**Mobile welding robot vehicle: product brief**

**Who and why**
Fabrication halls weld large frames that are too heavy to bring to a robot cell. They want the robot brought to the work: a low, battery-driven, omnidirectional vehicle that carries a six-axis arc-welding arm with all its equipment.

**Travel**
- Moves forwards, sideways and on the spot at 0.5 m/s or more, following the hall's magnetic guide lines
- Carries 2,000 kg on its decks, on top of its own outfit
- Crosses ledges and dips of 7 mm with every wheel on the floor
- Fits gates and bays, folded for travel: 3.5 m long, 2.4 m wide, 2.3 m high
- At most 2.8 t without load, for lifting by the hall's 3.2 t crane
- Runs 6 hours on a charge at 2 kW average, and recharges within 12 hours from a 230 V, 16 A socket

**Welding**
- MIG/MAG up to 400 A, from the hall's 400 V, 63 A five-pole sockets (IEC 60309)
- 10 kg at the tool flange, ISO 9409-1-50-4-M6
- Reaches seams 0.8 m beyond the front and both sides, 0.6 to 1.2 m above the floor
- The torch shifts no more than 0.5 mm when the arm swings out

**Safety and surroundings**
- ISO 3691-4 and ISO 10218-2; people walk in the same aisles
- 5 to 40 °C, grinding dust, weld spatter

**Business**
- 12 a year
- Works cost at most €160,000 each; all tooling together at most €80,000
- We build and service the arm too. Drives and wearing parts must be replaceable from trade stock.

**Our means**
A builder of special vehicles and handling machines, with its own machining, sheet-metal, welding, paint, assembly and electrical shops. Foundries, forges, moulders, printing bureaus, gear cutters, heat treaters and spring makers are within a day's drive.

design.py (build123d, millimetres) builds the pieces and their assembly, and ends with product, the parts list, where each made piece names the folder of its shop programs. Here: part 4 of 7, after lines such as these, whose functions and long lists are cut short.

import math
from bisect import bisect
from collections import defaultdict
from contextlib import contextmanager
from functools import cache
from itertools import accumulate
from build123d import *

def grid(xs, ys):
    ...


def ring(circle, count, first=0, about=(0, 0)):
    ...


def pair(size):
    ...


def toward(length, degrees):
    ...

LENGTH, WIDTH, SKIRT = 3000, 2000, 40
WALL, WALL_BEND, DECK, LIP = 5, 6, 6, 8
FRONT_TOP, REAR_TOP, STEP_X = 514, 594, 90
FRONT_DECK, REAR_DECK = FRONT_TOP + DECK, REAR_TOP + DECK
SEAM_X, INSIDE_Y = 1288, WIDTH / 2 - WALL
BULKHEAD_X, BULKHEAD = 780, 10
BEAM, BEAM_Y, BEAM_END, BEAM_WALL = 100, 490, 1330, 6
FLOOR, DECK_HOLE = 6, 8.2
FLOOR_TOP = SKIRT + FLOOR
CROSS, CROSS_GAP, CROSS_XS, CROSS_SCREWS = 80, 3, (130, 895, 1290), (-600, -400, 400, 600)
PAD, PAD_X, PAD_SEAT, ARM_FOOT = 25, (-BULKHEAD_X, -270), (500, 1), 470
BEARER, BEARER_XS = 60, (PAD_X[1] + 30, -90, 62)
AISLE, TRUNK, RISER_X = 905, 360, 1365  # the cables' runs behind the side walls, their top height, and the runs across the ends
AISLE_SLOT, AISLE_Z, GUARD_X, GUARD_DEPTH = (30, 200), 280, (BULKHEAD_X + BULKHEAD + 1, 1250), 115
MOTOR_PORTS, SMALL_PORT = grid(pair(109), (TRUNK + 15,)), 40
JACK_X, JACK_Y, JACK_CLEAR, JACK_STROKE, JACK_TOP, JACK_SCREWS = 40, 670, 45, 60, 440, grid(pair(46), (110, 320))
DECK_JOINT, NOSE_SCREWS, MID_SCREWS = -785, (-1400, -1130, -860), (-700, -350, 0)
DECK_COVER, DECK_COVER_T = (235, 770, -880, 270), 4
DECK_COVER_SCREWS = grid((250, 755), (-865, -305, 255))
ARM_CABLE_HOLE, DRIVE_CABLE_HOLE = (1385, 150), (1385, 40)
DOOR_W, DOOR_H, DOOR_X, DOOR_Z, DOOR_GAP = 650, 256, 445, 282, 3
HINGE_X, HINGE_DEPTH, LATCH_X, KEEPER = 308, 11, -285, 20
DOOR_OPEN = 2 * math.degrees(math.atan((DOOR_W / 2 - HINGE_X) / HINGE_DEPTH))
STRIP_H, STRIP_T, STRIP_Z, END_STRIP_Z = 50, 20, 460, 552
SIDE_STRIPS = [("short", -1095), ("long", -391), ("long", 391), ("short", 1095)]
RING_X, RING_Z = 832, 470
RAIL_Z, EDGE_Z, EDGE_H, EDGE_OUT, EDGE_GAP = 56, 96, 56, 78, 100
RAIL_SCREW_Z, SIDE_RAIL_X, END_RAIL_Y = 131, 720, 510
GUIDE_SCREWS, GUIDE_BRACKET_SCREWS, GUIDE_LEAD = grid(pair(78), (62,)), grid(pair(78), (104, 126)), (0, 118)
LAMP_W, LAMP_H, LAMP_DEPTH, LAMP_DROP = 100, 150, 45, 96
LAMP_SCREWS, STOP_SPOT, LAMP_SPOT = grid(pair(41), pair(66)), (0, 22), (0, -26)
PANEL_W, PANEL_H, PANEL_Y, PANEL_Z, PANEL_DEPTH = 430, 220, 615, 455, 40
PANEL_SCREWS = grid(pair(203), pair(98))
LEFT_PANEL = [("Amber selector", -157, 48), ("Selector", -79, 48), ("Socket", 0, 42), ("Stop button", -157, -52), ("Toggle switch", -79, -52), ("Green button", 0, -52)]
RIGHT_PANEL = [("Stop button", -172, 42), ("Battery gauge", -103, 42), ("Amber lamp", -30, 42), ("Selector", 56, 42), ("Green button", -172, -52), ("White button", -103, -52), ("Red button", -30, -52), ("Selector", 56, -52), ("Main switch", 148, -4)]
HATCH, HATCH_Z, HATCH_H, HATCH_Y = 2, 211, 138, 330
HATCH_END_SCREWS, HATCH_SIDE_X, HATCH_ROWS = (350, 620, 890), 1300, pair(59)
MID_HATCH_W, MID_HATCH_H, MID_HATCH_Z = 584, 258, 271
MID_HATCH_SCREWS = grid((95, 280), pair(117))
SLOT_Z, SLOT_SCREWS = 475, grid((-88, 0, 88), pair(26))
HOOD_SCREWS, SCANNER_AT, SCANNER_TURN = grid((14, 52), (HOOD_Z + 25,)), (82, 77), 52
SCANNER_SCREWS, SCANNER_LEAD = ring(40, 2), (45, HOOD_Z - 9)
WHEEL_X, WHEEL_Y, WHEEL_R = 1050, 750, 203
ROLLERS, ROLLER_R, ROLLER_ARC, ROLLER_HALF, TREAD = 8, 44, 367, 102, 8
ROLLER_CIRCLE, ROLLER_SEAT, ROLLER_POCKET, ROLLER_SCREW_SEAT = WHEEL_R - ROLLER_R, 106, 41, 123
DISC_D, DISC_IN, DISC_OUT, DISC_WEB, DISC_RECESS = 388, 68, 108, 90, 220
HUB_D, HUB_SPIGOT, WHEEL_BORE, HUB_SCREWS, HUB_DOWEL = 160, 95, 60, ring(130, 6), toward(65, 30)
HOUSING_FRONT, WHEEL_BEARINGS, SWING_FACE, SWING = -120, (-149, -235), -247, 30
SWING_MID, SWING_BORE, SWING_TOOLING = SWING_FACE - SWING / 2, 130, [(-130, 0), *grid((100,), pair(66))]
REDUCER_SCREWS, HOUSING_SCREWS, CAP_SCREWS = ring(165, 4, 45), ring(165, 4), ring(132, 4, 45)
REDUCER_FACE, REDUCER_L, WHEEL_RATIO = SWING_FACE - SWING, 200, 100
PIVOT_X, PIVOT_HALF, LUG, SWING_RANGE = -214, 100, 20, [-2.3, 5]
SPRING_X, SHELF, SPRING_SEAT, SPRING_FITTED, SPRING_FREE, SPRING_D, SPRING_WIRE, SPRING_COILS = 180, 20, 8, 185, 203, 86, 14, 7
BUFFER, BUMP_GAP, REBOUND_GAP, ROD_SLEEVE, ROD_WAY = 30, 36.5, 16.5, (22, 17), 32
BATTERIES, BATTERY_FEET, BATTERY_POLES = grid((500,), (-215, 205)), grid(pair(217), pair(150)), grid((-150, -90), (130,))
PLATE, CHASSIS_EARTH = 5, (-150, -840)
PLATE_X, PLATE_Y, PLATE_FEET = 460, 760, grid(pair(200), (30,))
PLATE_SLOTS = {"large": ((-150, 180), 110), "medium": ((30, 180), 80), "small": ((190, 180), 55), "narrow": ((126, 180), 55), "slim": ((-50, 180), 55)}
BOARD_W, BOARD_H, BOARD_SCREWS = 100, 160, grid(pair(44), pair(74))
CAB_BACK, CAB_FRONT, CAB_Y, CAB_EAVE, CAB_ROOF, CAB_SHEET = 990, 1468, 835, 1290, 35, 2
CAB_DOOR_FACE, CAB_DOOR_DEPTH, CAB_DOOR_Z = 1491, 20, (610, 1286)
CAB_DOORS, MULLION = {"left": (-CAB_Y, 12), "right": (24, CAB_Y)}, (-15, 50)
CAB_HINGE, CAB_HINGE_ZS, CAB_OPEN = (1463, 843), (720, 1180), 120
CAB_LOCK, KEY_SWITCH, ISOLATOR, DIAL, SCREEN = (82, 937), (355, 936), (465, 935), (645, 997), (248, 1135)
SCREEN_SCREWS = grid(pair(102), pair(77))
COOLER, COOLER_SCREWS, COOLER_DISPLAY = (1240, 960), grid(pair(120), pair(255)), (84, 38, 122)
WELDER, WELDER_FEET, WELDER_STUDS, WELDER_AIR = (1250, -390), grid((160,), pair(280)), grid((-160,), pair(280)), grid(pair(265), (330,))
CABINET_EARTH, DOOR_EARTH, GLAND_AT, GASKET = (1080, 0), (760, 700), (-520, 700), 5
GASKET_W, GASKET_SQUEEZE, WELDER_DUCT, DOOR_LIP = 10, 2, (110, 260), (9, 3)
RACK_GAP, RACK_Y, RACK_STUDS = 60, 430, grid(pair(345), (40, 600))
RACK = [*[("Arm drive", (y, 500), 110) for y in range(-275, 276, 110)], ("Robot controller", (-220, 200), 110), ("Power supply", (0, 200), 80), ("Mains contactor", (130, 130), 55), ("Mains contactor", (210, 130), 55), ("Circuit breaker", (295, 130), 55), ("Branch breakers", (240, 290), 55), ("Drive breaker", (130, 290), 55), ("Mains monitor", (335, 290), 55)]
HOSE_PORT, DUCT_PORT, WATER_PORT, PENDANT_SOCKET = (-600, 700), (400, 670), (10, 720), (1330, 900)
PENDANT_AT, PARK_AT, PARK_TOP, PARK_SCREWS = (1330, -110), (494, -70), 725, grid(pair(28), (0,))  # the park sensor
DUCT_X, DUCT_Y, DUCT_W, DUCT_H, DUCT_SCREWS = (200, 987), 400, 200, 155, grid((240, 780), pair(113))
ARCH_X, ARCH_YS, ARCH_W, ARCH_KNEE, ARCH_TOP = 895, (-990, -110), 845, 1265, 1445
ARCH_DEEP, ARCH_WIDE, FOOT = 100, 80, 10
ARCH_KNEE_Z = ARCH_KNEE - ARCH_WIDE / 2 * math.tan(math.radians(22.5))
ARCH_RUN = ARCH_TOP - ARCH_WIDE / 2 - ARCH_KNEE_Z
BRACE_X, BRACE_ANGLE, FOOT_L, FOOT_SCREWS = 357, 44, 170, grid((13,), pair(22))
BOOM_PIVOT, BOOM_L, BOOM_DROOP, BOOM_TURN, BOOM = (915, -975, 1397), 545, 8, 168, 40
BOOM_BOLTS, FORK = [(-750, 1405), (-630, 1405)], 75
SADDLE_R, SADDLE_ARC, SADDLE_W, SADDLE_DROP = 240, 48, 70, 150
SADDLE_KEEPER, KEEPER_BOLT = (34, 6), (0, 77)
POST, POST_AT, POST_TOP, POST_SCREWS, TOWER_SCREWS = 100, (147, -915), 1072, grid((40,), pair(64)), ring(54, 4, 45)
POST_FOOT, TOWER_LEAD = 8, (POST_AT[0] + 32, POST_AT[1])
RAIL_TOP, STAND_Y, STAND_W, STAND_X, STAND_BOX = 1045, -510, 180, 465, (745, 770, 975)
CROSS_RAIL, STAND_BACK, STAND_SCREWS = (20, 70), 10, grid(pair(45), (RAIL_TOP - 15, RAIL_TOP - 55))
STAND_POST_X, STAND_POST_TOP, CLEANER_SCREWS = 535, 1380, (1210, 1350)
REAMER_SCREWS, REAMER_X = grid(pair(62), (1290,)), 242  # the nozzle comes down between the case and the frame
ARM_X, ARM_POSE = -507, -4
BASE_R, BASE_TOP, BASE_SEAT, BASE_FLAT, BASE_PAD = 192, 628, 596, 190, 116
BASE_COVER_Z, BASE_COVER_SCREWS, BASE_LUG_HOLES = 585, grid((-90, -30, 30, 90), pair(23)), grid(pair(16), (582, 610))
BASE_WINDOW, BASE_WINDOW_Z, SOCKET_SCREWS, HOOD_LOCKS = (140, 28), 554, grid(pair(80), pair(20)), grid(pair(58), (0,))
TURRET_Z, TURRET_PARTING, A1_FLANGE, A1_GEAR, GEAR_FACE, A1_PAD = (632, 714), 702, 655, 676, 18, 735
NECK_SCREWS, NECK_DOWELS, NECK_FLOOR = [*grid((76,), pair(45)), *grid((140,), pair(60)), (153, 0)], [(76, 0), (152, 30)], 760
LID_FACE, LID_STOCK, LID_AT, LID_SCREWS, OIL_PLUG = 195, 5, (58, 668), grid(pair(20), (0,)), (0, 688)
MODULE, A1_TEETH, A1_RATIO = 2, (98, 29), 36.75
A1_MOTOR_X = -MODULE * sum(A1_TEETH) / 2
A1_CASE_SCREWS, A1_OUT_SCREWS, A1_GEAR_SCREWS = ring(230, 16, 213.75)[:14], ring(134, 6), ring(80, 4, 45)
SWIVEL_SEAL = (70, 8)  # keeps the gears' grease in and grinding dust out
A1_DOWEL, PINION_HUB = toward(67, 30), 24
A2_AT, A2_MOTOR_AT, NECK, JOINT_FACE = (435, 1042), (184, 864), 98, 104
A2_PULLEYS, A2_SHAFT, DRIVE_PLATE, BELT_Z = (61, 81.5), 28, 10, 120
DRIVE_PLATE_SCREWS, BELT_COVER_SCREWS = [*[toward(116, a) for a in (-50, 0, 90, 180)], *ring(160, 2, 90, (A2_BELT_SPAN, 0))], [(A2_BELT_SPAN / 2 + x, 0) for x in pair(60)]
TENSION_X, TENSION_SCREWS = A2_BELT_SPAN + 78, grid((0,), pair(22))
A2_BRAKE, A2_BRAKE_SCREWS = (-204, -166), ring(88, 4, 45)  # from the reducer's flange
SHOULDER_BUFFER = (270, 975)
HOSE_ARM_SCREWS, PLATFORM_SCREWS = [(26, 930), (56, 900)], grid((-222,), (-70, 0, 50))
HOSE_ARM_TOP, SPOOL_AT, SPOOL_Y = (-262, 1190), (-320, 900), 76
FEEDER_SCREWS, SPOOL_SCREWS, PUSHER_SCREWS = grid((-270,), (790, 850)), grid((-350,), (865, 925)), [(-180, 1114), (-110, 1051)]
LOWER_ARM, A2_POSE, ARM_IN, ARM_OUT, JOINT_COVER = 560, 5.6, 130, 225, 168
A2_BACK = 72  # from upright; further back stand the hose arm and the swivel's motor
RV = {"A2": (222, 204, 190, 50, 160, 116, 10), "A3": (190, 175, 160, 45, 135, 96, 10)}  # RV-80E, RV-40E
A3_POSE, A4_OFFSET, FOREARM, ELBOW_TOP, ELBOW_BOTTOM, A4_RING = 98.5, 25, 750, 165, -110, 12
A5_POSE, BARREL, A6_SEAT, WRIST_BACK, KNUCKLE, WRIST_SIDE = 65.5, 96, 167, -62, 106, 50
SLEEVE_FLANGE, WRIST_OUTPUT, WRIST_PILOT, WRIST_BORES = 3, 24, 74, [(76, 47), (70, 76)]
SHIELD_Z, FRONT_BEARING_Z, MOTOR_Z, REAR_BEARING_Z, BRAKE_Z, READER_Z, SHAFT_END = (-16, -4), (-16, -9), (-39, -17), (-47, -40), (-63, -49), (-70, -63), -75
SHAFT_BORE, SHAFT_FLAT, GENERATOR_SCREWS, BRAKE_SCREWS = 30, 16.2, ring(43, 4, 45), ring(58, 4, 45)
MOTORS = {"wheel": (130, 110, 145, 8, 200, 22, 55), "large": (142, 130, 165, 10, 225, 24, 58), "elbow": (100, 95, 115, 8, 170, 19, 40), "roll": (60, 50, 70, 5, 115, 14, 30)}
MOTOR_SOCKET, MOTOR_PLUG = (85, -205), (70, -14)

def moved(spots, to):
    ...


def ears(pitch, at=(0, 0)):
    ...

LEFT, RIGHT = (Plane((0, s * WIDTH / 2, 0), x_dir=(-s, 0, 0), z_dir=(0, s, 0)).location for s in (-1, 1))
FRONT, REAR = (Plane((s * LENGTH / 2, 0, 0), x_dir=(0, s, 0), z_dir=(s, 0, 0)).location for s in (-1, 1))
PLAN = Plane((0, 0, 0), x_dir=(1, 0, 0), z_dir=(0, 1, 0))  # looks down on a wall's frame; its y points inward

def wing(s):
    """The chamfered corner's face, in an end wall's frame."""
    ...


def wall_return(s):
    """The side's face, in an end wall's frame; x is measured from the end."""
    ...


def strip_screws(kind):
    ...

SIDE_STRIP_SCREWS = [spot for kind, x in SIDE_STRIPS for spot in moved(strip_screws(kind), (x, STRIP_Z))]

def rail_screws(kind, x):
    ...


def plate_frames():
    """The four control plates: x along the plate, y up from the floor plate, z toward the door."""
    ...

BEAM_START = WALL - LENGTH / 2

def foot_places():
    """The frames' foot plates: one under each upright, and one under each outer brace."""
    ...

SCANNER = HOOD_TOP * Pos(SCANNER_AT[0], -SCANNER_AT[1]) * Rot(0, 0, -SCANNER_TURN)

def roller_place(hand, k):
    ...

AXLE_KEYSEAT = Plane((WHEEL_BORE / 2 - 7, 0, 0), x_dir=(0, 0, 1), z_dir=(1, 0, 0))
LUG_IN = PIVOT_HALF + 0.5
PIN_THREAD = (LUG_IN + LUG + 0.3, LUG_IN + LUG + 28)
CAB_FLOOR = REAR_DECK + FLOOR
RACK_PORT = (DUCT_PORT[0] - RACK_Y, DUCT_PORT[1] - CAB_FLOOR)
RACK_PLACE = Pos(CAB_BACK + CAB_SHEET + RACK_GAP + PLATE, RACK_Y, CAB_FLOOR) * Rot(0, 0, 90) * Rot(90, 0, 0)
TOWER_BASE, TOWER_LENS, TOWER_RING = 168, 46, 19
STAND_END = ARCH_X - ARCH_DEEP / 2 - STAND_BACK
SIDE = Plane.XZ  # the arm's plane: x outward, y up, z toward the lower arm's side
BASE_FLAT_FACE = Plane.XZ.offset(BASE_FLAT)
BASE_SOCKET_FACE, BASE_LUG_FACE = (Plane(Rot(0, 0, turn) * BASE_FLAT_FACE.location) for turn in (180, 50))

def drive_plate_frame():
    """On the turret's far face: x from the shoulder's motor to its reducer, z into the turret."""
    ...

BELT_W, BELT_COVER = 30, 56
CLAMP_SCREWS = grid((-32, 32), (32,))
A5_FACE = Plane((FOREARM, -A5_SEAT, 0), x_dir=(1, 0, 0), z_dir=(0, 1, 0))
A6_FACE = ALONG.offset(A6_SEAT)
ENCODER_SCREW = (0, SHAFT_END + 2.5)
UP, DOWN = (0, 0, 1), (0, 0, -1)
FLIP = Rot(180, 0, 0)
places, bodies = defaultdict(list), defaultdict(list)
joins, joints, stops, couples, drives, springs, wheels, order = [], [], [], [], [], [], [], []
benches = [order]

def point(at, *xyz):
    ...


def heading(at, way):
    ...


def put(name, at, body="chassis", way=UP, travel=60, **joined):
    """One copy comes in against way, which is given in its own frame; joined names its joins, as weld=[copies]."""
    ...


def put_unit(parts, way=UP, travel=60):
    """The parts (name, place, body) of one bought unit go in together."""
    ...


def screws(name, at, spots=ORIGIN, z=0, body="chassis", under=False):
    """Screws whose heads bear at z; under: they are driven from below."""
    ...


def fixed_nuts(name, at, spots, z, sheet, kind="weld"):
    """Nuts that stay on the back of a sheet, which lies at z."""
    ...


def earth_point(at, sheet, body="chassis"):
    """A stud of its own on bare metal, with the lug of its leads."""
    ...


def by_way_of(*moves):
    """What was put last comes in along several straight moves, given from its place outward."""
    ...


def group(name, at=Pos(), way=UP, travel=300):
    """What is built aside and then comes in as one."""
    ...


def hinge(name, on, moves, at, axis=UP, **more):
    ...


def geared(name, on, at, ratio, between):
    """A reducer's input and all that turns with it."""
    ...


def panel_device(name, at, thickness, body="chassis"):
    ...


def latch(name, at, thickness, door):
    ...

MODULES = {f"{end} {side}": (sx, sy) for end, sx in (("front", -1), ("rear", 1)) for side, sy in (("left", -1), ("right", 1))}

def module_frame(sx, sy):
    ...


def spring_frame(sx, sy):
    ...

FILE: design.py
def weld_chassis():
    """MAG fillet welds, in a jig."""
    floor = put("Floor plate", Pos(0, 0, SKIRT))
    bulkheads = {s: put("Bulkhead", Plane.YZ.offset(x).location, way=(0, 1, 0), travel=500, weld=floor) for s, x in ((-1, -BULKHEAD_X - BULKHEAD), (1, BULKHEAD_X))}
    beams = {s: put("Long beam", Plane.YZ.location * Pos(s * BEAM_Y, FRONT_TOP - BEAM / 2, BEAM_START), way=(0, 1, 0), travel=120, weld=list(bulkheads.values())) for s in (-1, 1)}
    bearers = [put("Pad bearer", Pos(x, BEAM_Y - BEAM / 2, FRONT_TOP - BEARER / 2) * Plane.XZ.location, way=(0, 1, 0), travel=120, weld=list(beams.values())) for x in BEARER_XS]
    outer = [put("Outer bearer", Pos(BEARER_XS[-1], y, FRONT_TOP - BEARER / 2) * Plane.XZ.location, way=(0, 1, 0), travel=120, weld=beams[s]) for s, y in ((-1, -BEAM_Y - BEAM / 2), (1, INSIDE_Y))]
    put("Arm pad", Pos(0, 0, ARM_FOOT), travel=90, weld=[bearers[0], bulkheads[-1], *beams.values()])
    posts = {}
    for name, (sx, sy) in MODULES.items():
        pivot, upright = module_frame(sx, sy) * Pos(PIVOT_X, 0, SWING_MID), Pos(0, 0, LUG) * FLIP if sx == sy else Pos()
        for z in (LUG_IN, -LUG_IN - LUG):
            lug = put("Pivot lug", pivot * Pos(0, 0, z) * upright, way=(1, 0, 0), weld=bulkheads[sx])
        put("Pin keeper", pivot * Pos(0, 0, -LUG_IN - LUG) * FLIP, travel=20, weld=lug)
        posts[name] = put("Spring post", spring_frame(sx, sy) * Pos(0, 0, FRONT_TOP - BEAM - WHEEL_R), way=DOWN, weld=beams[sy])
    kinds = [("Cross member", 0)] * 2 + [("Rear cross member", CROSS_GAP)]
    members = [put(name, Pos(x, INSIDE_Y - gap, FRONT_TOP + CROSS / 2) * Plane.XZ.location, way=(0, 1, 0), travel=100, weld=list(beams.values())) for x, (name, gap) in zip(CROSS_XS, kinds)]
    sides = []
    for label, side, at in (("left", LEFT, LEFT), ("right", RIGHT, Pos(0, WIDTH - WALL, 0) * LEFT)):
        with group(f"{label} wall", side, travel=60):
            sides.append(put("Side wall", at, weld=[floor, *bulkheads.values(), *members[:2], outer[len(sides)]]))
            fixed_nuts("Weld nut M8", side, SIDE_STRIP_SCREWS, -WALL, sides[-1])
            for x in pair(RING_X):
                put("Lifting pad", side * Pos(x, RING_Z, -WALL - KEEPER), way=DOWN, travel=30, weld=sides[-1])
            for x in pair(sum(GUARD_X) / 2):
                put("Cable guard", side * Pos(x, AISLE_Z, -WALL), way=DOWN, travel=20, weld=sides[-1])
    front = put("Front wall", FRONT, travel=250, weld=[*sides, *beams.values()])
    rear = put("Rear wall", REAR, travel=250, weld=sides)
    for y in pair(PANEL_Y):
        at = REAR * Pos(y, PANEL_Z, -WALL - PANEL_DEPTH)
        with group(f"panel pan {1 + (y > 0)}", at, DOWN, 50):
            fixed_nuts("Clinch nut M4", at, PANEL_SCREWS, -2, put("Panel pan", at, weld=rear), "press")
    fixed_nuts("Weld nut M8", REAR * Pos(0, END_STRIP_Z), strip_screws("rear"), -WALL, rear)
    earth_point(Pos(*CHASSIS_EARTH, FLOOR_TOP), floor)
    for wall, side, label in zip(sides, (LEFT, RIGHT), ("left", "right")):
        for k, s in enumerate((-1, 1), 1):
            name, at = f"{label} door {k}", door_frame(side, s)
            stop = put("Door stop", at * Pos(-DOOR_W / 2 - 5, 0, -WALL - KEEPER), weld=wall)
            by_way_of(*from_above(at, 30))
            door = put("Side door", at, name, travel=30)
            for turn in (0, 180):
                pivot = at * Pos(HINGE_X, 0, 0) * Rot(0, 0, turn)
                fixed, moving = put_unit([("Pivot hinge pin", pivot, "chassis"), ("Pivot hinge eye", pivot, name)], DOWN, 30)
                joins.extend([[fixed, wall, "weld"], [moving, door, "weld"]])
            hinge(name, "chassis", name, at * Pos(HINGE_X, 0, -HINGE_DEPTH), (0, 1, 0), range=[0, round(DOOR_OPEN, 1)], after={f"{name} latch": 90})
            stops.extend([{"joint": name, "at": 0, "between": [door, stop]}, {"joint": name, "at": round(DOOR_OPEN, 1), "between": [door, wall]}])
    for wall, face in zip([*sides, front, rear], (LEFT, RIGHT, FRONT, REAR)):
        put("Medium grommet", face * Pos(*GUIDE_LEAD, -WALL), way=DOWN, travel=12, press=wall)
        if wall not in sides:
            put("Small grommet", face * wing(-1) * Pos(*SCANNER_LEAD, -WALL), way=DOWN, travel=10, press=wall)
    for s, bulkhead in bulkheads.items():
        face = Plane((s * BULKHEAD_X, 0, 0), x_dir=(0, s, 0), z_dir=(s, 0, 0)).location
        for name, spots in (("Harness entry" if s > 0 else "Blind entry", [(0, TRUNK)]), ("Motor entry", MOTOR_PORTS), ("Aisle seal", grid(pair(AISLE), (AISLE_Z,)))):
            for spot in spots:
                put(name, face * Pos(*spot), way=DOWN, travel=15, press=bulkhead)
    return posts


def from_above(door, inward):
    """The way to a door's inside, down past the cross member."""
    return [[v * inward for v in heading(door, DOWN)], [v * 130 for v in heading(door, (1, 0, 0))], (0, 0, 400)]


def door_frame(side, s):
    """The middle of a door's face, x toward its hinges."""
    return side * Pos(s * DOOR_X, DOOR_Z, 0) * Rot(0, 0, 90 - 90 * s)


def build_wheel(name, at, hand):
    wheel, treads = f"{name} wheel", []
    hub = put("Wheel hub", at, wheel)
    for face in (at, at * FLIP):
        put("Dowel 10x24", face * Pos(*HUB_DOWEL, DISC_IN - 14), wheel, travel=20, press=hub)
        put("Left wheel disc" if hand > 0 else "Right wheel disc", face, wheel, travel=30)
        screws("Cap screw M12x40, thread lock", face, HUB_SCREWS, DISC_WEB, wheel)
    for k in range(ROLLERS):
        roller, body = at * roller_place(hand, k), f"{name} roller {k + 1}"
        with group(body, roller, (1, 0, 0), 100):
            core = put("Roller core", roller, body)
            treads.append(put("Roller tread", roller, body, overmould=core))
            benches[-1][-1] = {"put": [treads[-1]], "in_place": "poured"}  # moulded on
            for end in (roller, roller * FLIP):
                put("Roller bearing", end, body, travel=35, press=core)
            put("Roller axle", roller, wheel, travel=230)
        for end in (roller, roller * FLIP):
            screws("Cap screw M10x30, thread lock", end, z=ROLLER_SCREW_SEAT, body=wheel)
        hinge(body, wheel, body, roller)
    wheels.append([wheel, *treads])


def hang_wheel(name, post):
    sx, sy = MODULES[name]
    at, upright, arm, wheel = module_frame(sx, sy), spring_frame(sx, sy), f"{name} swing arm", f"{name} wheel"
    pivot, under = at * Pos(PIVOT_X, 0, SWING_MID), -SHELF / 2 - REBOUND_GAP - BUFFER
    bump = put("Buffer", upright * Pos(0, 0, SHELF / 2 + SPRING_SEAT + 15 + BUMP_GAP), way=DOWN, glue=post)
    # drawn as its envelope and put in at its ride length, which only the vehicle's weight gives it
    spring = put("Suspension spring", upright * Pos(0, 0, SHELF / 2 + SPRING_SEAT), way=DOWN, travel=200)
    with group(f"{name} module", way=DOWN, travel=500):
        plate = put("Swing plate", at * Pos(0, 0, REDUCER_FACE), arm)
        tube = put("Pivot tube", pivot, arm, travel=120, weld=plate)
        shelf = put("Spring shelf", upright * Pos(0, 0, -SHELF / 2), arm, (1, 0, 0), 40, weld=plate)
        seat = put("Spring seat", upright * Pos(0, 0, SHELF / 2), arm, travel=20, weld=shelf)
        for end in (pivot, pivot * FLIP):
            put("Pivot bush", end, arm, travel=45, press=tube)
        put("Bearing housing", at, arm, travel=20)
        screws("Cap screw M12x40", at, HOUSING_SCREWS, SWING_FACE + 18, arm)
        for z in WHEEL_BEARINGS[::-1]:
            put_unit([("Wheel bearing outer ring", at * Pos(0, 0, z), arm), ("Wheel bearing inner ring", at * Pos(0, 0, z), wheel)], travel=125)
            if z == WHEEL_BEARINGS[1]:
                put("Inner spacer", at * Pos(0, 0, z + 23), wheel, travel=100)
                put("Outer spacer", at * Pos(0, 0, z + 23), arm, travel=100)
        put("Wheel axle", at, wheel, travel=145)
        put("Axle lock nut", at * Pos(0, 0, WHEEL_BEARINGS[1] - 14), wheel, DOWN, 45)
        cap = put("Bearing cap", at, arm, travel=230)
        screws("Cap screw M6x20", at, CAP_SCREWS, HOUSING_FRONT + 8, arm)
        put("Axle seal", at * Pos(0, 0, HOUSING_FRONT - 3), arm, travel=230, press=cap)
        face, motor = at * Pos(0, 0, REDUCER_FACE), at * Pos(0, 0, REDUCER_FACE - REDUCER_L)
        _, output, sun = put_unit([("Wheel reducer case", face, arm), ("Wheel reducer output", face, wheel), ("Wheel reducer input", face, f"{wheel} rotor")], DOWN, 90)
        screws("Cap screw M12x65", at, REDUCER_SCREWS, SWING_FACE + 18, arm)
        by = put_unit([("Wheel motor", motor * Rot(0, 0, 90 + 90 * sx * sy), arm), ("Wheel motor rotor", motor, f"{wheel} rotor")], DOWN, 65)
        screws("Cap screw M8x30", motor, ring(MOTORS["wheel"][2], 4, 45), -13, arm, under=True)
        put("Wheel key", at * AXLE_KEYSEAT.location, wheel, travel=15)
        with group(wheel, at, travel=200):
            build_wheel(name, at, -sx * sy)
        put("Wheel washer", at * Pos(0, 0, DISC_WEB), wheel, travel=20)
        screws("Cap screw M16x45, thread lock", at, z=DISC_WEB + 10, body=wheel)
    put("Pivot pin", pivot, way=DOWN, travel=280)
    put("Nut M24, thread lock", pivot * Pos(0, 0, PIN_THREAD[0]) * Rot(0, 0, 30), travel=29)
    with group(f"{name} spring rod", way=DOWN, travel=205):
        put("Spring rod, thread lock", upright * Pos(0, 0, under - 3) * FLIP)
        washer = put("Washer M16", upright * Pos(0, 0, under - 3), travel=205)
        put("Rod sleeve", upright * Pos(0, 0, under), travel=205)
        rebound = put("Buffer", upright * Pos(0, 0, under), travel=205, glue=washer)
    hinge(arm, "chassis", arm, Pos(point(pivot, 0, 0, 0)), (0, -sx, 0), range=SWING_RANGE)
    stops.extend([{"joint": arm, "at": SWING_RANGE[1], "between": [seat, bump]}, {"joint": arm, "at": SWING_RANGE[0], "between": [shelf, rebound]}])
    springs.append({"copy": spring, "from": [arm, point(upright, 0, 0, SHELF / 2 + SPRING_SEAT)], "to": ["chassis", point(upright, 0, 0, SHELF / 2 + SPRING_SEAT + SPRING_FITTED)]})
    hinge(wheel, arm, wheel, Pos(at.position), (0, -1, 0))
    geared(wheel, arm, Pos(motor.position) * Rot(90, 0, 0), WHEEL_RATIO, [sun, output])
    drives.append({"joint": wheel, "by": by, "rated": 430, "peak": 900, "speed": 180, "brake": True})


def equip_chassis():
    for name, (sx, sy) in MODULES.items():
        at, jack = Pos(sx * BULKHEAD_X, sy * JACK_Y) * Rot(0, 0, 90 + 90 * sx), f"{name} jack"
        by = put_unit([("Jack", at, "chassis"), ("Jack ram", at, jack)])
        by_way_of((0, 0, 20), (-100 * sx, 0, 0), (0, 0, 560))
        screws("Cap screw M10x20, thread lock", at * Plane.YZ.location, JACK_SCREWS, 10)
        joints.append({"name": jack, "type": "slide", "on": "chassis", "moves": jack, "at": point(at, JACK_X, 0, JACK_CLEAR), "axis": list(DOWN), "range": [0, JACK_STROKE]})
        stops.extend({"joint": jack, "at": end, "between": by[::-1]} for end in (0, JACK_STROKE))
        drives.append({"joint": jack, "by": by, "rated": 15000, "peak": 20000, "speed": 6, "brake": True})
    for spot in BATTERIES:
        put("Battery", Pos(*spot, FLOOR_TOP), travel=600)
        screws("Button screw M6x10, thread lock", Pos(*spot, FLOOR_TOP), BATTERY_FEET, 4)
    outfits = [("Charger", "Radio receiver"), ("Main contactor", "Main fuse", "Control fuses"), ("Vehicle controller", None), ("DC converter", "Safety relay", "Safety controller", "Edge evaluator")]
    for k, (at, outfit) in enumerate(zip(plate_frames(), outfits), 1):
        with group(f"control plate {k}", travel=600):
            put("Control plate", at)
            for name, (spot, pitch) in zip(("Wheel drive", *outfit), PLATE_SLOTS.values()):
                if name:
                    put(name, at * Pos(*spot), travel=20)
                    screws("Button screw M5x8, thread lock", at, ears(pitch, spot), 3)
                else:
                    for x, y in BOARD_SCREWS:
                        put("Board spacer", at * Pos(spot[0] + x, spot[1] + y), travel=15)
                    put("Output board", at * Pos(*spot, 10), travel=20)
                    screws("Cap screw M3x16", at, moved(BOARD_SCREWS, spot), 11.6)
        screws("Button screw M6x12, thread lock", at * PLAN.location, PLATE_FEET, PLATE)


def dress_chassis():
    for side, label in ((LEFT, "left"), (RIGHT, "right")):
        for kind, x in SIDE_STRIPS:
            put(f"{kind.title()} strip", side * Pos(x, STRIP_Z), travel=25)
            screws("Countersunk screw M8x35, thread lock", side * Pos(x, STRIP_Z), strip_screws(kind), STRIP_T)
        for k, s in enumerate((-1, 1), 1):
            put("Lifting ring", side * Pos(s * RING_X, RING_Z), travel=30)
            door = f"{label} door {k}"
            put("Vent", side * Pos(s * DOOR_X, DOOR_Z), door, travel=45, snap=bodies[door][0])
            latch(f"{door} latch", door_frame(side, s) * Pos(LATCH_X, 0), WALL, door)
    for face in (LEFT, RIGHT, FRONT, REAR):
        put("Guide bracket", face, travel=10)
        screws("Button screw M5x8, thread lock", face, GUIDE_BRACKET_SCREWS, 3)
        put("Guide sensor", face, travel=20)
        screws("Cap screw M5x45", face, GUIDE_SCREWS, 37)
    runs = [(face, kind, s * x, s) for faces, kind, x in (((LEFT, RIGHT), "side", SIDE_RAIL_X), ((FRONT, REAR), "end", END_RAIL_Y)) for face in faces for s in (-1, 1)]
    for face, kind, x, s in runs + [(end * wing(s), "corner", 0, s) for end in (FRONT, REAR) for s in (-1, 1)]:
        rail = put(f"{kind.title()} rail", face * Pos(x, 0), travel=90)
        screws("Button screw M5x8, thread lock", face, rail_screws(kind, x), 2)
        put(f"{kind.title()} safety edge", face * Pos(0, EDGE_Z) * Rot(0, 0, 90 - 90 * s), travel=90, glue=rail)
    for end, top, label in ((FRONT, FRONT_TOP, "front"), (REAR, REAR_TOP, "rear")):
        for s in (-1, 1):
            hatch = end * Pos(0, HATCH_Z) * Rot(0, 0, 90 - 90 * s)
            put("Corner hatch", hatch, way=(0.7071, 0, 0.7071), travel=40)
            screws("Button screw M5x8, thread lock", hatch, grid(HATCH_END_SCREWS, HATCH_ROWS), HATCH)
            screws("Button screw M5x8, thread lock", hatch * wall_return(1).location, grid((LENGTH / 2 - HATCH_SIDE_X,), HATCH_ROWS), HATCH)
            lamp = end * wing(s) * Pos(0, top - LAMP_DROP)
            with group(f"{label} lamp unit {1 + (s > 0)}", lamp, travel=100):
                put("Lamp recess", lamp)
                for name, spot in (("Stop button", STOP_SPOT), ("Amber lamp", LAMP_SPOT)):
                    panel_device(name, lamp * Pos(*spot, 3 - LAMP_DEPTH), 3)
            screws("Button screw M4x10, thread lock", lamp, LAMP_SCREWS, 4)
        corner = end * wing(-1)
        with group(f"{label} scanner", corner, travel=60):
            hood = put("Scanner hood", corner)
            put("Hood tab", corner, way=(0, 1, 0), weld=hood)
            put("Laser scanner", corner * SCANNER, way=DOWN, travel=90)
            screws("Button screw M4x10, thread lock", corner * SCANNER, SCANNER_SCREWS)
        screws("Button screw M5x10, thread lock", corner, HOOD_SCREWS, WALL)
    put("Rear strip", REAR * Pos(0, END_STRIP_Z), travel=25)
    screws("Countersunk screw M8x35, thread lock", REAR * Pos(0, END_STRIP_Z), strip_screws("rear"), STRIP_T)
    for turn in (0, 180):
        hatch = REAR * Pos(0, MID_HATCH_Z) * Rot(0, 0, turn)
        put("Middle hatch", hatch, travel=20)
        screws("Button screw M5x8, thread lock", hatch, MID_HATCH_SCREWS, HATCH)
    put("Pull recess", REAR * Pos(0, SLOT_Z), travel=40)
    screws("Button screw M4x10, thread lock", REAR * Pos(0, SLOT_Z), SLOT_SCREWS, 4)
    for name, y, devices in (("Left panel", -PANEL_Y, LEFT_PANEL), ("Right panel", PANEL_Y, RIGHT_PANEL)):
        at = REAR * Pos(y, PANEL_Z, -WALL - PANEL_DEPTH)
        with group(name.lower(), at, travel=100):
            put(name, at)
            for device, dx, dy in devices:
                panel_device(device, at * Pos(dx, dy, 2), 2)
        screws("Button screw M4x6, thread lock", at, PANEL_SCREWS, 2)


def lay_decks():
    front, rear = Pos(0, 0, FRONT_TOP), Pos(0, 0, REAR_TOP)
    nose = put("Nose deck", front, travel=20)
    screws("Button screw M6x12, thread lock", front, grid(NOSE_SCREWS, pair(BEAM_Y)), DECK)
    with group("rear deck", travel=30):
        deck = put("Rear deck", rear)
        fixed_nuts("Weld nut M10", rear, [spot for at in foot_places() for spot in moved(FOOT_SCREWS, at)], 0, deck)
        put("Medium grommet", rear * Pos(*TOWER_LEAD), way=DOWN, travel=12, press=deck)
    screws("Button screw M6x12, thread lock", rear, grid(CROSS_XS[:2], CROSS_SCREWS), DECK)
    put("Deck cover", Pos(0, 0, REAR_DECK), travel=20)
    screws("Button screw M6x10, thread lock", Pos(0, 0, REAR_DECK), DECK_COVER_SCREWS, DECK_COVER_T)
    put("Park sensor", Pos(*PARK_AT, REAR_DECK + DECK_COVER_T), travel=20)
    screws("Button screw M4x10, thread lock", Pos(*PARK_AT, REAR_DECK + DECK_COVER_T), PARK_SCREWS, 5)
    return nose


def close_middle_deck():
    """Its halves slide in from the sides, over the arm's feet."""
    front = Pos(0, 0, FRONT_TOP)
    halves = [put("Middle deck", at, way=(0, 1, 0), travel=1020) for at in (front, front * Pos(0, 0, DECK) * FLIP)]
    screws("Button screw M6x12, thread lock", front, grid(MID_SCREWS, pair(BEAM_Y)), DECK)
    return halves


def over_the_sill(lift):
    by_way_of((0, 0, lift), (520, 0, 0))


def hinge_places(s):
    return [Pos(CAB_HINGE[0], s * CAB_HINGE[1], z) * (FLIP if s < 0 else Pos()) for z in CAB_HINGE_ZS]

def build_cabinet():
    deck, doors = Pos(0, 0, REAR_DECK), Plane.YZ.offset(CAB_DOOR_FACE).location
    with group("cabinet", travel=100):
        floor = put("Cabinet floor", deck)
        shell = put("Cabinet shell", Pos(), way=(-1, 0, 0), travel=500, weld=floor)
        frame = put("Cabinet frame", Plane.YZ.offset(CAB_FRONT).location, travel=20, weld=[shell, floor])
        earth_point(Pos(*CABINET_EARTH, CAB_FLOOR), floor)
        for spot in RACK_STUDS:
            put("Rack stud", RACK_PLACE * Pos(*spot, -PLATE - RACK_GAP), travel=20, weld=shell)
        for spot in moved(WELDER_STUDS, WELDER):
            put("Foot stud", Pos(*spot, CAB_FLOOR), travel=20, weld=floor)
        forks = {s: [put("Cabinet hinge fork", at, way=(0, 1, 0), travel=30, weld=shell) for at in hinge_places(s)] for s in (-1, 1)}
        roof = put("Cabinet roof", Pos(0, 0, CAB_EAVE + CAB_ROOF), weld=[shell, frame])
        put("Cabinet gasket", Plane.YZ.offset(CAB_FRONT).location, travel=10, glue=frame)
    screws("Button screw M6x20, thread lock", deck, grid(CROSS_XS[2:], CROSS_SCREWS), FLOOR)
    over_the_sill(40)
    for kind, port in (("Hose", HOSE_PORT), ("Duct", DUCT_PORT), ("Water", WATER_PORT)):
        put(f"{kind} entry", Plane.YZ.offset(CAB_BACK).location * Pos(*port), way=DOWN, travel=8, press=shell)
    for kind, spot in (("Harness", ARM_CABLE_HOLE), ("Signal", DRIVE_CABLE_HOLE)):
        put(f"{kind} entry", Pos(*spot, CAB_FLOOR) * FLIP, way=DOWN, travel=10, press=floor)
    gland = Plane.YZ.offset(CAB_BACK).location * Pos(*GLAND_AT) * FLIP
    put("Mains gland", gland, travel=16)
    put("Gland nut", gland * Pos(0, 0, -CAB_SHEET) * FLIP, travel=16)
    side = Plane.XZ.offset(CAB_Y).location * Pos(*COOLER)
    put_unit([(name, side, "chassis") for name in ("Cabinet cooler", "Cooler display")], travel=30)
    screws("Button screw M6x12, thread lock", side, COOLER_SCREWS, -CAB_SHEET, under=True)
    for spot in moved(WELDER_AIR, (WELDER[1], CAB_FLOOR)):
        put("Duct gasket", Plane.YZ.offset(CAB_BACK + CAB_SHEET).location * Pos(*spot), travel=10, glue=shell)
    put("Welding source", Pos(*WELDER, CAB_FLOOR))
    by_way_of((22, 0, 0), (0, 0, 25), (520, 0, 0))
    screws("Button screw M6x10, thread lock", Pos(*WELDER, CAB_FLOOR), WELDER_FEET, 4)
    over_the_sill(30)
    with group("rack"):
        rack = put("Rack plate", RACK_PLACE)
        put("Plate grommet", RACK_PLACE * Pos(*RACK_PORT) * FLIP, way=DOWN, travel=10, press=rack)
        for name, spot, pitch in RACK:
            put(name, RACK_PLACE * Pos(*spot), travel=20)
            screws("Button screw M5x8, thread lock", RACK_PLACE, ears(pitch, spot), 3)
    over_the_sill(19)
    screws("Button screw M6x20, thread lock", RACK_PLACE, RACK_STUDS)
    panel_device("Pendant socket", Plane.XZ.offset(-CAB_Y).location * Pos(*PENDANT_SOCKET) * FLIP, CAB_SHEET)
    put("Teach pendant", Pos(*PENDANT_AT, CAB_EAVE + CAB_ROOF), rests=roof)
    eyes, lips = {}, Plane.YZ.offset(CAB_FRONT + GASKET + 2).location
    with group("left cabinet door", doors, travel=40):
        left = put("Left cabinet door", doors, "left cabinet door")
        eyes[-1] = [put("Cabinet hinge eye", at, "left cabinet door", (0, 1, 0), 30, weld=left) for at in hinge_places(-1)]
        lip = put("Door lip", lips * Pos(CAB_DOORS["left"][1], 0), "left cabinet door", (1, 0, 0), 10, weld=left)
        buffer = put("Door buffer", Plane.YZ.offset(CAB_FRONT).location * Pos(MULLION[0] + 10, CAB_LOCK[1]), "left cabinet door", DOWN, 25, glue=left)
        earth_point(doors * Pos(-DOOR_EARTH[0], DOOR_EARTH[1], -CAB_SHEET) * FLIP, left, "left cabinet door")
    with group("right cabinet door"):
        body = "right cabinet door"
        right = put("Right cabinet door", doors, body)
        eyes[1] = [put("Cabinet hinge eye", at, body, (0, 1, 0), 30, weld=right) for at in hinge_places(1)]
        put("Door lip", lips * Pos(CAB_DOORS["right"][0] - DOOR_LIP[0], 0, DOOR_LIP[1]), body, (-1, 0, 0), 10, weld=right)
        right_buffer = put("Door buffer", Plane.YZ.offset(CAB_FRONT).location * Pos(MULLION[1] - 10, CAB_LOCK[1]), body, DOWN, 25, glue=right)
        earth_point(doors * Pos(*DOOR_EARTH, -CAB_SHEET) * FLIP, right, body)
        put("Touch screen", doors * Pos(*SCREEN), body, travel=45)
        screws("Button screw M4x10, thread lock", doors * Pos(*SCREEN), SCREEN_SCREWS, -CAB_SHEET, body, under=True)
        panel_device("Key switch", doors * Pos(*KEY_SWITCH), CAB_SHEET, body)
        panel_device("Isolator", doors * Pos(*ISOLATOR), CAB_SHEET, body)
        put("Status dial", doors * Pos(*DIAL), body, travel=10)
        screws("Button screw M5x12, thread lock", doors * Pos(*DIAL), z=2, body=body)
        put("Lock nut M5", doors * Pos(*DIAL, -CAB_SHEET) * FLIP, body, travel=12)
        latch("cabinet latch", doors * Pos(*CAB_LOCK), CAB_SHEET, body)
    by_way_of((0, 20, 0), (80, 0, 0))
    for name, s, shut, first in (("left cabinet door", -1, [buffer, frame], {"cabinet latch": 90, body: CAB_OPEN}), (body, 1, [right_buffer, frame], {"cabinet latch": 90})):
        for at, fork in zip(hinge_places(s), forks[s]):
            put("Cabinet hinge pin", Pos(at.position), travel=65, press=fork)
        hinge(name, "chassis", name, at, range=[0, CAB_OPEN], after=first)
        stops.extend([{"joint": name, "at": 0, "between": shut}, {"joint": name, "at": CAB_OPEN, "between": [eyes[s][-1], fork]}])
    put("Cable duct", Pos(0, DUCT_Y, REAR_DECK), travel=200)
    screws("Button screw M6x10, thread lock", Pos(0, DUCT_Y, REAR_DECK), DUCT_SCREWS, 2)


def member(at, along, across):
    return Plane(at, x_dir=across, z_dir=along).location


BOOM_PLACE = Pos(*BOOM_PIVOT) * Rot(0, 0, BOOM_TURN)
BOOM_RANGE = [-25, 110]
SADDLE_PLACE = BOOM_PLACE * Pos(BOOM_L, 0, -SADDLE_DROP) * Plane.XZ.location * Pos(0, 0, -BOOM / 2)


def hang_stand():
    stand = Pos(0, STAND_Y, 0)
    with group("stand", way=(-1, 0, 0), travel=100):
        beam = put("Stand beam", stand)
        box = put("Stand box", stand, way=DOWN, weld=beam)
        side = put("Stand side", stand * Plane.XZ.offset(-STAND_W / 2).location, way=DOWN, weld=[beam, box])
        put("Stand front", stand * Plane.YZ.offset(STAND_X - 5).location, way=DOWN, weld=[beam, box, side])
        put("Stand back", stand * Plane.YZ.offset(STAND_END).location, weld=beam)
        column = put("Stand post", stand * Pos(STAND_POST_X, 0, RAIL_TOP), weld=beam)
        for z in CLEANER_SCREWS:
            put("Post sleeve", stand * Plane.YZ.offset(STAND_POST_X - 30).location * Pos(0, z), travel=65, weld=column)
    screws("Cap screw M8x30, thread lock", stand * Plane.YZ.location, STAND_SCREWS, STAND_END + STAND_BACK + CROSS_RAIL[0])


def raise_frames():
    feet, root, slope = foot_places(), REAR_DECK + FOOT, toward(1, BRACE_ANGLE)
    for k, y0 in enumerate(ARCH_YS):
        with group(f"frame {k + 1}", travel=100):
            uprights, knees = [], []
            for s, (x, y) in zip((1, -1), feet[2 * k:]):
                foot = put("Foot plate", Pos(x, y, REAR_DECK))
                uprights.append(put("Frame upright", member((ARCH_X, y, root), UP, (0, s, 0)), weld=foot))
                knees.append(put("Frame knee", member((ARCH_X, y, ARCH_KNEE_Z), (0, s, 1), (0, s, -1)), weld=uprights[-1]))
            top = put("Frame top", member((ARCH_X, y0 + ARCH_WIDE / 2 + ARCH_RUN, ARCH_TOP - ARCH_WIDE / 2), (0, 1, 0), DOWN), way=(-1, 0, 0), travel=100, weld=knees)
            for dy, z in BOOM_BOLTS:
                put("Frame sleeve", Plane.YZ.offset(ARCH_X - ARCH_DEEP / 2).location * Pos(dy + y0 - ARCH_YS[0], z), travel=ARCH_DEEP + 5, weld=top)
            x, y = feet[4 + k]
            brace = put("Frame brace", member((BRACE_X, y, root), (slope[0], 0, slope[1]), (slope[1], 0, -slope[0])), way=(-1, 0, 0), weld=uprights[-k])
            put("Foot plate", Pos(x, y, REAR_DECK), way=DOWN, weld=brace)
            if k == 0:
                put("Cross rail", member((ARCH_X + (CROSS_RAIL[0] - ARCH_DEEP) / 2, y0 + ARCH_WIDE, RAIL_TOP - CROSS_RAIL[1] / 2), (0, 1, 0), (-1, 0, 0)), way=(-1, 0, 0), travel=120, weld=uprights)
                hang_stand()
    for x, y in feet:
        screws("Cap screw M10x30", Pos(x, y, REAR_DECK), FOOT_SCREWS, FOOT)
        if y < ARCH_YS[0] + ARCH_WIDE:
            by_way_of((0, 0, 35), (0, -200, 0))
    back = Plane.YZ.offset(ARCH_X + ARCH_DEEP / 2).location
    with group("boom fork", way=(0, -1, 0), travel=450):
        plate = put("Boom plate", back)
        for z in (FORK / 2, -FORK / 2 - FOOT):
            put("Boom lug", Pos(*BOOM_PIVOT) * Pos(0, 0, z), way=(-1, 0, 0), travel=20, weld=plate)
    screws("Hex bolt M12x130", back, BOOM_BOLTS, FOOT)
    for spot in BOOM_BOLTS:
        put("Lock nut M12", back * Pos(*spot, -ARCH_DEEP) * FLIP, travel=25)
    with group("boom", way=(0, -1, 0), travel=150):
        knuckle, droop = put("Boom knuckle", BOOM_PLACE, "boom"), toward(1, -BOOM_DROOP)
        boom = put("Boom", BOOM_PLACE * member((BOOM / 2, 0, 0), (droop[0], 0, droop[1]), (droop[1], 0, -droop[0])), "boom", weld=knuckle)
        hanger = put("Saddle hanger", SADDLE_PLACE * Pos(0, 0, -5), "boom", DOWN, 20, weld=boom)
        put("Hose saddle", SADDLE_PLACE, "boom", travel=80, weld=hanger)
        keeper = SADDLE_PLACE * Plane((0, SADDLE_KEEPER[0], 0), x_dir=(-1, 0, 0), z_dir=(0, 1, 0)).location
        put("Hose keeper", keeper, "boom", (0, 1, 0), 100, weld=hanger)
        screws("Hex bolt M8x60, thread lock", keeper, [KEEPER_BOLT], SADDLE_KEEPER[1], "boom")
    screws("Hex bolt M16x120", Pos(*BOOM_PIVOT), z=FORK / 2 + FOOT)
    put("Lock nut M16", Pos(*BOOM_PIVOT) * Pos(0, 0, -FORK / 2 - FOOT) * FLIP, travel=27)
    hinge("boom", "chassis", "boom", BOOM_PLACE, range=BOOM_RANGE)
    cleaner = Pos(STAND_POST_X + 30, STAND_Y, 0)
    with group("torch cleaner", way=(0, 1, 0), travel=160):
        put("Torch cleaner", cleaner)
        put("Torch reamer", cleaner, way=(1, 0, 0))
        screws("Cap screw M6x20", cleaner * Plane.YZ.location, REAMER_SCREWS, 215)
    screws("Cap screw M8x70", cleaner * Plane.YZ.location, [(0, z) for z in CLEANER_SCREWS], -60, under=True)
    post = Pos(*POST_AT, REAR_DECK)
    with group("signal post", travel=60):
        foot = put("Post foot", post)
        tube = put("Signal post", post * Pos(0, 0, POST_FOOT), weld=foot)
        put("Post cap", Pos(*POST_AT, POST_TOP - DECK), weld=tube)
        put("Post tab", member((POST_AT[0] - 35, POST_AT[1] - POST / 2, POST_TOP - DECK), (-1, 0, 0), (0, -1, 0)), way=(1, 0, 0), weld=tube)
    screws("Cap screw M6x16, thread lock", post, POST_SCREWS, POST_FOOT)
    tower, tier = Pos(*POST_AT, POST_TOP), TOWER_LENS + TOWER_RING
    lenses = [(f"{colour} tower lens", tower * Pos(0, 0, TOWER_BASE + k * tier), "chassis") for k, colour in enumerate(("Green", "Amber", "Red"))]
    put_unit([("Signal tower", tower, "chassis"), *lenses, *[("Tower ring", at * Pos(0, 0, TOWER_LENS), body) for _, at, body in lenses]], travel=20)
    screws("Cap screw M5x12", tower, TOWER_SCREWS, 6)


# The arm's frames, as it stands folded
BASE = Pos(ARM_X, 0, 0)
TURRET = BASE * Rot(0, 0, ARM_POSE)
ARM_PLANE = TURRET * SIDE.location
LOWER = ARM_PLANE * Pos(*A2_AT) * Rot(0, 0, -A2_POSE)
ELBOW = LOWER * Pos(LOWER_ARM, 0) * Rot(0, 0, A3_POSE + A2_POSE) * Pos(0, A4_OFFSET)
FORE = ELBOW * Rot(-90, 0, 0)
WRIST = ELBOW * Pos(FOREARM, 0) * Rot(0, 0, -A5_POSE)
FLANGE = WRIST * A6_FACE.offset(SLEEVE_FLANGE).location
BEND = FORE * A5_FACE.offset(SLEEVE_FLANGE).location
CONNECTOR = BASE * BASE_SOCKET_FACE.location * Pos(0, BASE_WINDOW_Z)


def set_screw(at, shaft, body):
    """It keeps a keyed wheel from wandering along its shaft."""
    put("Set screw M6x8, thread lock", at * PLAN.location * Pos(0, 0, shaft / 2 + 8), body, travel=32)


def motor_plug(motor, turn):
    put("Motor plug", motor * Pos(0, *MOTOR_SOCKET) * Rot(0, 0, turn), "turret", DOWN, 12)


def bolted(name, washer, thick, at, spots, z, body="chassis"):
    """Screws with captive hardened washers, which spread their preload on cast aluminium."""
    for x, y in spots:
        with group(f"{name} {len(places[name]) + 1}", at, travel=int(name.split("x")[-1].split(",")[0]) + 3):
            put(name, at * Pos(x, y, z + thick), body)
            put(washer, at * Pos(x, y, z), body, DOWN)


def build_swivel():
    turret = put("Turret", TURRET, "turret")
    put("Swivel seal", TURRET * Pos(0, 0, TURRET_Z[1] - SWIVEL_SEAL[1]), "turret", travel=35, press=turret)
    for spot in NECK_DOWELS:
        put("Dowel 10x30", TURRET * Pos(*spot, A1_PAD - 18), "turret", travel=25, press=turret)
    put("Shoulder housing", TURRET, "turret", travel=20)
    screws("Cap screw M12x45", TURRET, NECK_SCREWS, A1_PAD - 24, "turret", under=True)
    with group("swivel reducer", way=DOWN, travel=100):
        _, output, hollow = put_unit([("A1 reducer case", TURRET, "turret"), ("A1 reducer output", BASE, "chassis"), ("A1 reducer input", TURRET, "A1 gear")])
        gear = put("Centre gear", TURRET * Pos(0, 0, A1_GEAR), "A1 gear", travel=15)
        screws("Countersunk screw M6x30, thread lock", TURRET, A1_GEAR_SCREWS, A1_GEAR + GEAR_FACE, "A1 gear")
    screws("Cap screw M8x35", TURRET, A1_CASE_SCREWS, A1_FLANGE - 20, "turret", under=True)
    with group("arm base", way=DOWN, travel=60):
        base = put("Arm base", BASE)
        put("Dowel 10x24", BASE * Pos(*A1_DOWEL, BASE_SEAT - 12), travel=20, press=base)
    screws("Cap screw M12x40", BASE, A1_OUT_SCREWS, BASE_SEAT - 22, under=True)
    put("Cable tube", BASE, travel=150, press=base)
    cover = BASE * BASE_FLAT_FACE.location * Pos(0, BASE_COVER_Z)
    put("Base cover", cover, travel=10)
    screws("Button screw M5x10, thread lock", cover, BASE_COVER_SCREWS, 3)
    put("Base socket", CONNECTOR, travel=25)
    screws("Cap screw M5x14", CONNECTOR, SOCKET_SCREWS, 8)
    put("Turret lid", ARM_PLANE * Pos(*LID_AT, LID_FACE), "turret", travel=10)
    screws("Button screw M4x10, thread lock", ARM_PLANE * Pos(*LID_AT, LID_FACE), LID_SCREWS, 3, "turret")
    put("Oil plug", ARM_PLANE * Pos(*OIL_PLUG, LID_FACE), "turret", travel=15)
    motor = TURRET * Pos(A1_MOTOR_X, 0, A1_PAD) * FLIP
    with group("swivel motor", travel=70):
        by = put_unit([("Arm motor", motor, "turret"), ("Arm motor rotor", motor * Rot(0, 0, 180), "A1 rotor")])
        seat = motor * Rot(0, 0, 180) * Pos(0, 0, A1_PAD - A1_GEAR - GEAR_FACE - 3)
        pinion = put("Pinion", seat, "A1 rotor", travel=50, glue=by[1])  # the key drives; anaerobic retaining compound fills the play, so that reversals don't fret the shaft
        set_screw(seat * Pos(0, 0, -12), MOTORS["large"][5], "A1 rotor")
    screws("Cap screw M10x30", motor, ring(MOTORS["large"][2], 4, 45), -14, "turret", under=True)
    motor_plug(motor, -90)
    hinge("A1", "chassis", "turret", TURRET * Pos(0, 0, TURRET_Z[0]), range=[-180 - ARM_POSE, 180 - ARM_POSE])
    hinge("A1 gear", "turret", "A1 gear", TURRET * Pos(0, 0, A1_GEAR))
    hinge("A1 rotor", "turret", "A1 rotor", motor, DOWN)
    couples.append({"follows": "A1 gear", "drive": "A1", "ratio": A1_RATIO, "between": [hollow, output], "unit": True})
    couples.append({"follows": "A1 rotor", "drive": "A1 gear", "ratio": -A1_TEETH[0] / A1_TEETH[1], "between": [pinion, gear]})
    drives.append({"joint": "A1", "by": by, "rated": 850, "peak": 2400, "speed": 210, "brake": True})


def fit_turret():
    plate, motor = TURRET * drive_plate_frame(), TURRET * drive_plate_frame() * Rot(0, 0, 90) * Rot(0, 180, 0)
    face = ARM_PLANE * Pos(*A2_AT, JOINT_FACE)
    _, output, shaft = put_unit([("A2 reducer case", face, "turret"), ("A2 reducer output", LOWER * Pos(0, 0, JOINT_FACE), "lower arm"), ("A2 reducer input", face, "A2 input")], travel=270)
    screws("Cap screw M8x30", face, ring(RV["A2"][1], 12, 15), 16, "turret")
    put_unit([("Shoulder brake", face, "turret"), ("Shoulder brake disc", face, "A2 input")], DOWN, 110)
    screws("Cap screw M6x40", face, A2_BRAKE_SCREWS, A2_BRAKE[0] + 7, "turret", under=True)
    with group("shoulder motor", plate, DOWN, 240):
        put("Drive plate", plate, "turret")
        by = put_unit([("Arm motor", motor, "turret"), ("Arm motor rotor", motor, "A2 rotor")], DOWN, 65)
        screws("Cap screw M10x25", motor, ring(MOTORS["large"][2], 4, 45), -14, "turret", under=True)
    screws("Cap screw M8x20, thread lock", plate, DRIVE_PLATE_SCREWS, -DRIVE_PLATE, "turret", under=True)
    small = put("Motor pulley", motor * Pos(0, 0, BELT_Z - JOINT_FACE), "A2 rotor", travel=50, glue=by[1])  # both pulleys: keyed, with anaerobic retaining compound
    large = put("Reducer pulley", face * Pos(0, 0, -JOINT_FACE - BELT_Z - BELT_W), "A2 input", DOWN, 45, glue=shaft)
    for name, d, body in (("Motor pulley", MOTORS["large"][5], "A2 rotor"), ("Reducer pulley", A2_SHAFT, "A2 input")):
        set_screw(places[name][0] * Pos(0, 0, BELT_W / 2), d, body)
    belt = put("Toothed belt", plate * Pos(0, 0, JOINT_FACE - BELT_Z - BELT_W), "turret")
    benches[-1][-1] = {"put": [belt], "in_place": "wound"}  # hung over the motor's pulley, then slid onto the reducer's, which has no flanges
    tension = plate * Pos(TENSION_X, 0)
    put("Tension block", tension, "turret", DOWN, 20)
    screws("Cap screw M8x25", tension, TENSION_SCREWS, -12, "turret", under=True)
    screws("Hex bolt M6x40, thread lock", tension * Plane.YZ.location, [(0, -6)], 22, "turret")
    motor_plug(motor, 0)
    put("Shoulder buffer", ARM_PLANE * Pos(*SHOULDER_BUFFER, NECK), "turret", travel=15)
    cover = plate * Pos(0, 0, -DRIVE_PLATE - BELT_COVER) * FLIP
    for x, y in BELT_COVER_SCREWS:
        put("Cover spacer", cover * Pos(x, y, -BELT_COVER), "turret", travel=20)
    put("Belt cover", cover, "turret", travel=65)
    screws("Cap screw M6x65", cover, BELT_COVER_SCREWS, 0, "turret")
    # the controller keeps the arm off its own links, the deck and the frames
    hinge("A2", "turret", "lower arm", face, DOWN, range=[-A2_BACK - 90 - A2_POSE, 155 - 90 - A2_POSE])
    hinge("A2 input", "turret", "A2 input", face, DOWN)
    hinge("A2 rotor", "turret", "A2 rotor", motor)
    couples.append({"follows": "A2 input", "drive": "A2", "ratio": 81, "between": [shaft, output], "unit": True})
    couples.append({"follows": "A2 rotor", "drive": "A2 input", "between": [small, large], "belt": belt})
    drives.append({"joint": "A2", "by": by, "rated": 750, "peak": 1950, "speed": 210, "brake": True})
    with group("spool carrier", travel=100):
        platform = put("Feeder platform", TURRET * Pos(0, 0, A1_PAD), "turret")
        upright = ARM_PLANE * Pos(0, 0, -SPOOL_Y - 8)
        put("Spool upright", upright, "turret", (0, 1, 0), weld=platform)
    screws("Cap screw M8x20, thread lock", TURRET, PLATFORM_SCREWS, A1_PAD + 8, "turret")
    put("Wire feeder", upright * Pos(0, 0, 8), "turret", travel=30)
    screws("Cap screw M8x20, thread lock", upright, FEEDER_SCREWS, 0, "turret", under=True)
    put("Wire spool", upright, "turret", DOWN, 30)
    screws("Cap screw M8x20, thread lock", upright, SPOOL_SCREWS, 8, "turret")
    side, top = ARM_PLANE * Pos(0, 0, JOINT_FACE), TURRET * Pos(HOSE_ARM_TOP[0], -JOINT_FACE - 6, HOSE_ARM_TOP[1])
    with group("hose arm", side, travel=80):
        arm = put("Hose arm", side, "turret")
        put("Hose arm top", top, "turret", weld=arm)
        put("Hose clamp", top * Pos(0, 0, 8), "turret", travel=20)
        screws("Cap screw M6x16", top, CLAMP_SCREWS, 18, "turret")
        put("Wire pusher", side, "turret", DOWN, 50)
        screws("Cap screw M6x25", side, PUSHER_SCREWS, 12, "turret")
    screws("Cap screw M10x25", side, HOSE_ARM_SCREWS, 12, "turret")


def wrist_drive(axis, at, turning, on, moves, ratio):
    """The cartridge is built aside, and slides into the housing's bore as one."""
    rotor = f"{axis} rotor"
    bearing = lambda name, z, travel: put_unit([(f"{name} bearing outer ring", at * Pos(0, 0, z), on), (f"{name} bearing inner ring", at * Pos(0, 0, z), rotor)], DOWN, travel)
    with group(f"{axis} cartridge", at, travel=90):
        sleeve = put("Motor sleeve", at, on)
        stator = put("Wrist motor stator", at * Pos(0, 0, MOTOR_Z[0]), on, travel=45, glue=sleeve)
        with group(f"{axis} rotor set", at, travel=85):
            shield = put("Front shield", at, on)
            outer, inner = bearing("Front", FRONT_BEARING_Z[0], 15)
            joins.append([outer, shield, "press"])
            shaft = put("Rotor shaft", at, rotor, travel=80, press=inner)
            magnets = put("Wrist motor rotor", at * Pos(0, 0, MOTOR_Z[0]), rotor, DOWN, 65, glue=shaft)
            joins.append([bearing("Rotor", REAR_BEARING_Z[0], 40)[1], shaft, "press"])
        put_unit([("Wrist brake magnet", at, on), ("Wrist brake disc", at, rotor)], DOWN, 35)
        put_unit([("Wrist encoder reader", at, on), ("Wrist encoder ring", at, rotor)], DOWN, 20)
        screws("Cap screw M3x30", at, BRAKE_SCREWS, READER_Z[0], on, under=True)
        screws("Set screw M3x4, thread lock", at * Plane.YZ.location, [ENCODER_SCREW], SHAFT_FLAT + 4, rotor)
        _, output, generator = put_unit([(f"{axis} reducer case", at, on), (f"{axis} reducer output", turning, moves), (f"{axis} wave generator", at, rotor)], travel=25)
        screws("Cap screw M3x16, thread lock", at, GENERATOR_SCREWS, 12, rotor)
    geared(axis, on, at, -ratio, [generator, output])
    return [stator, magnets]
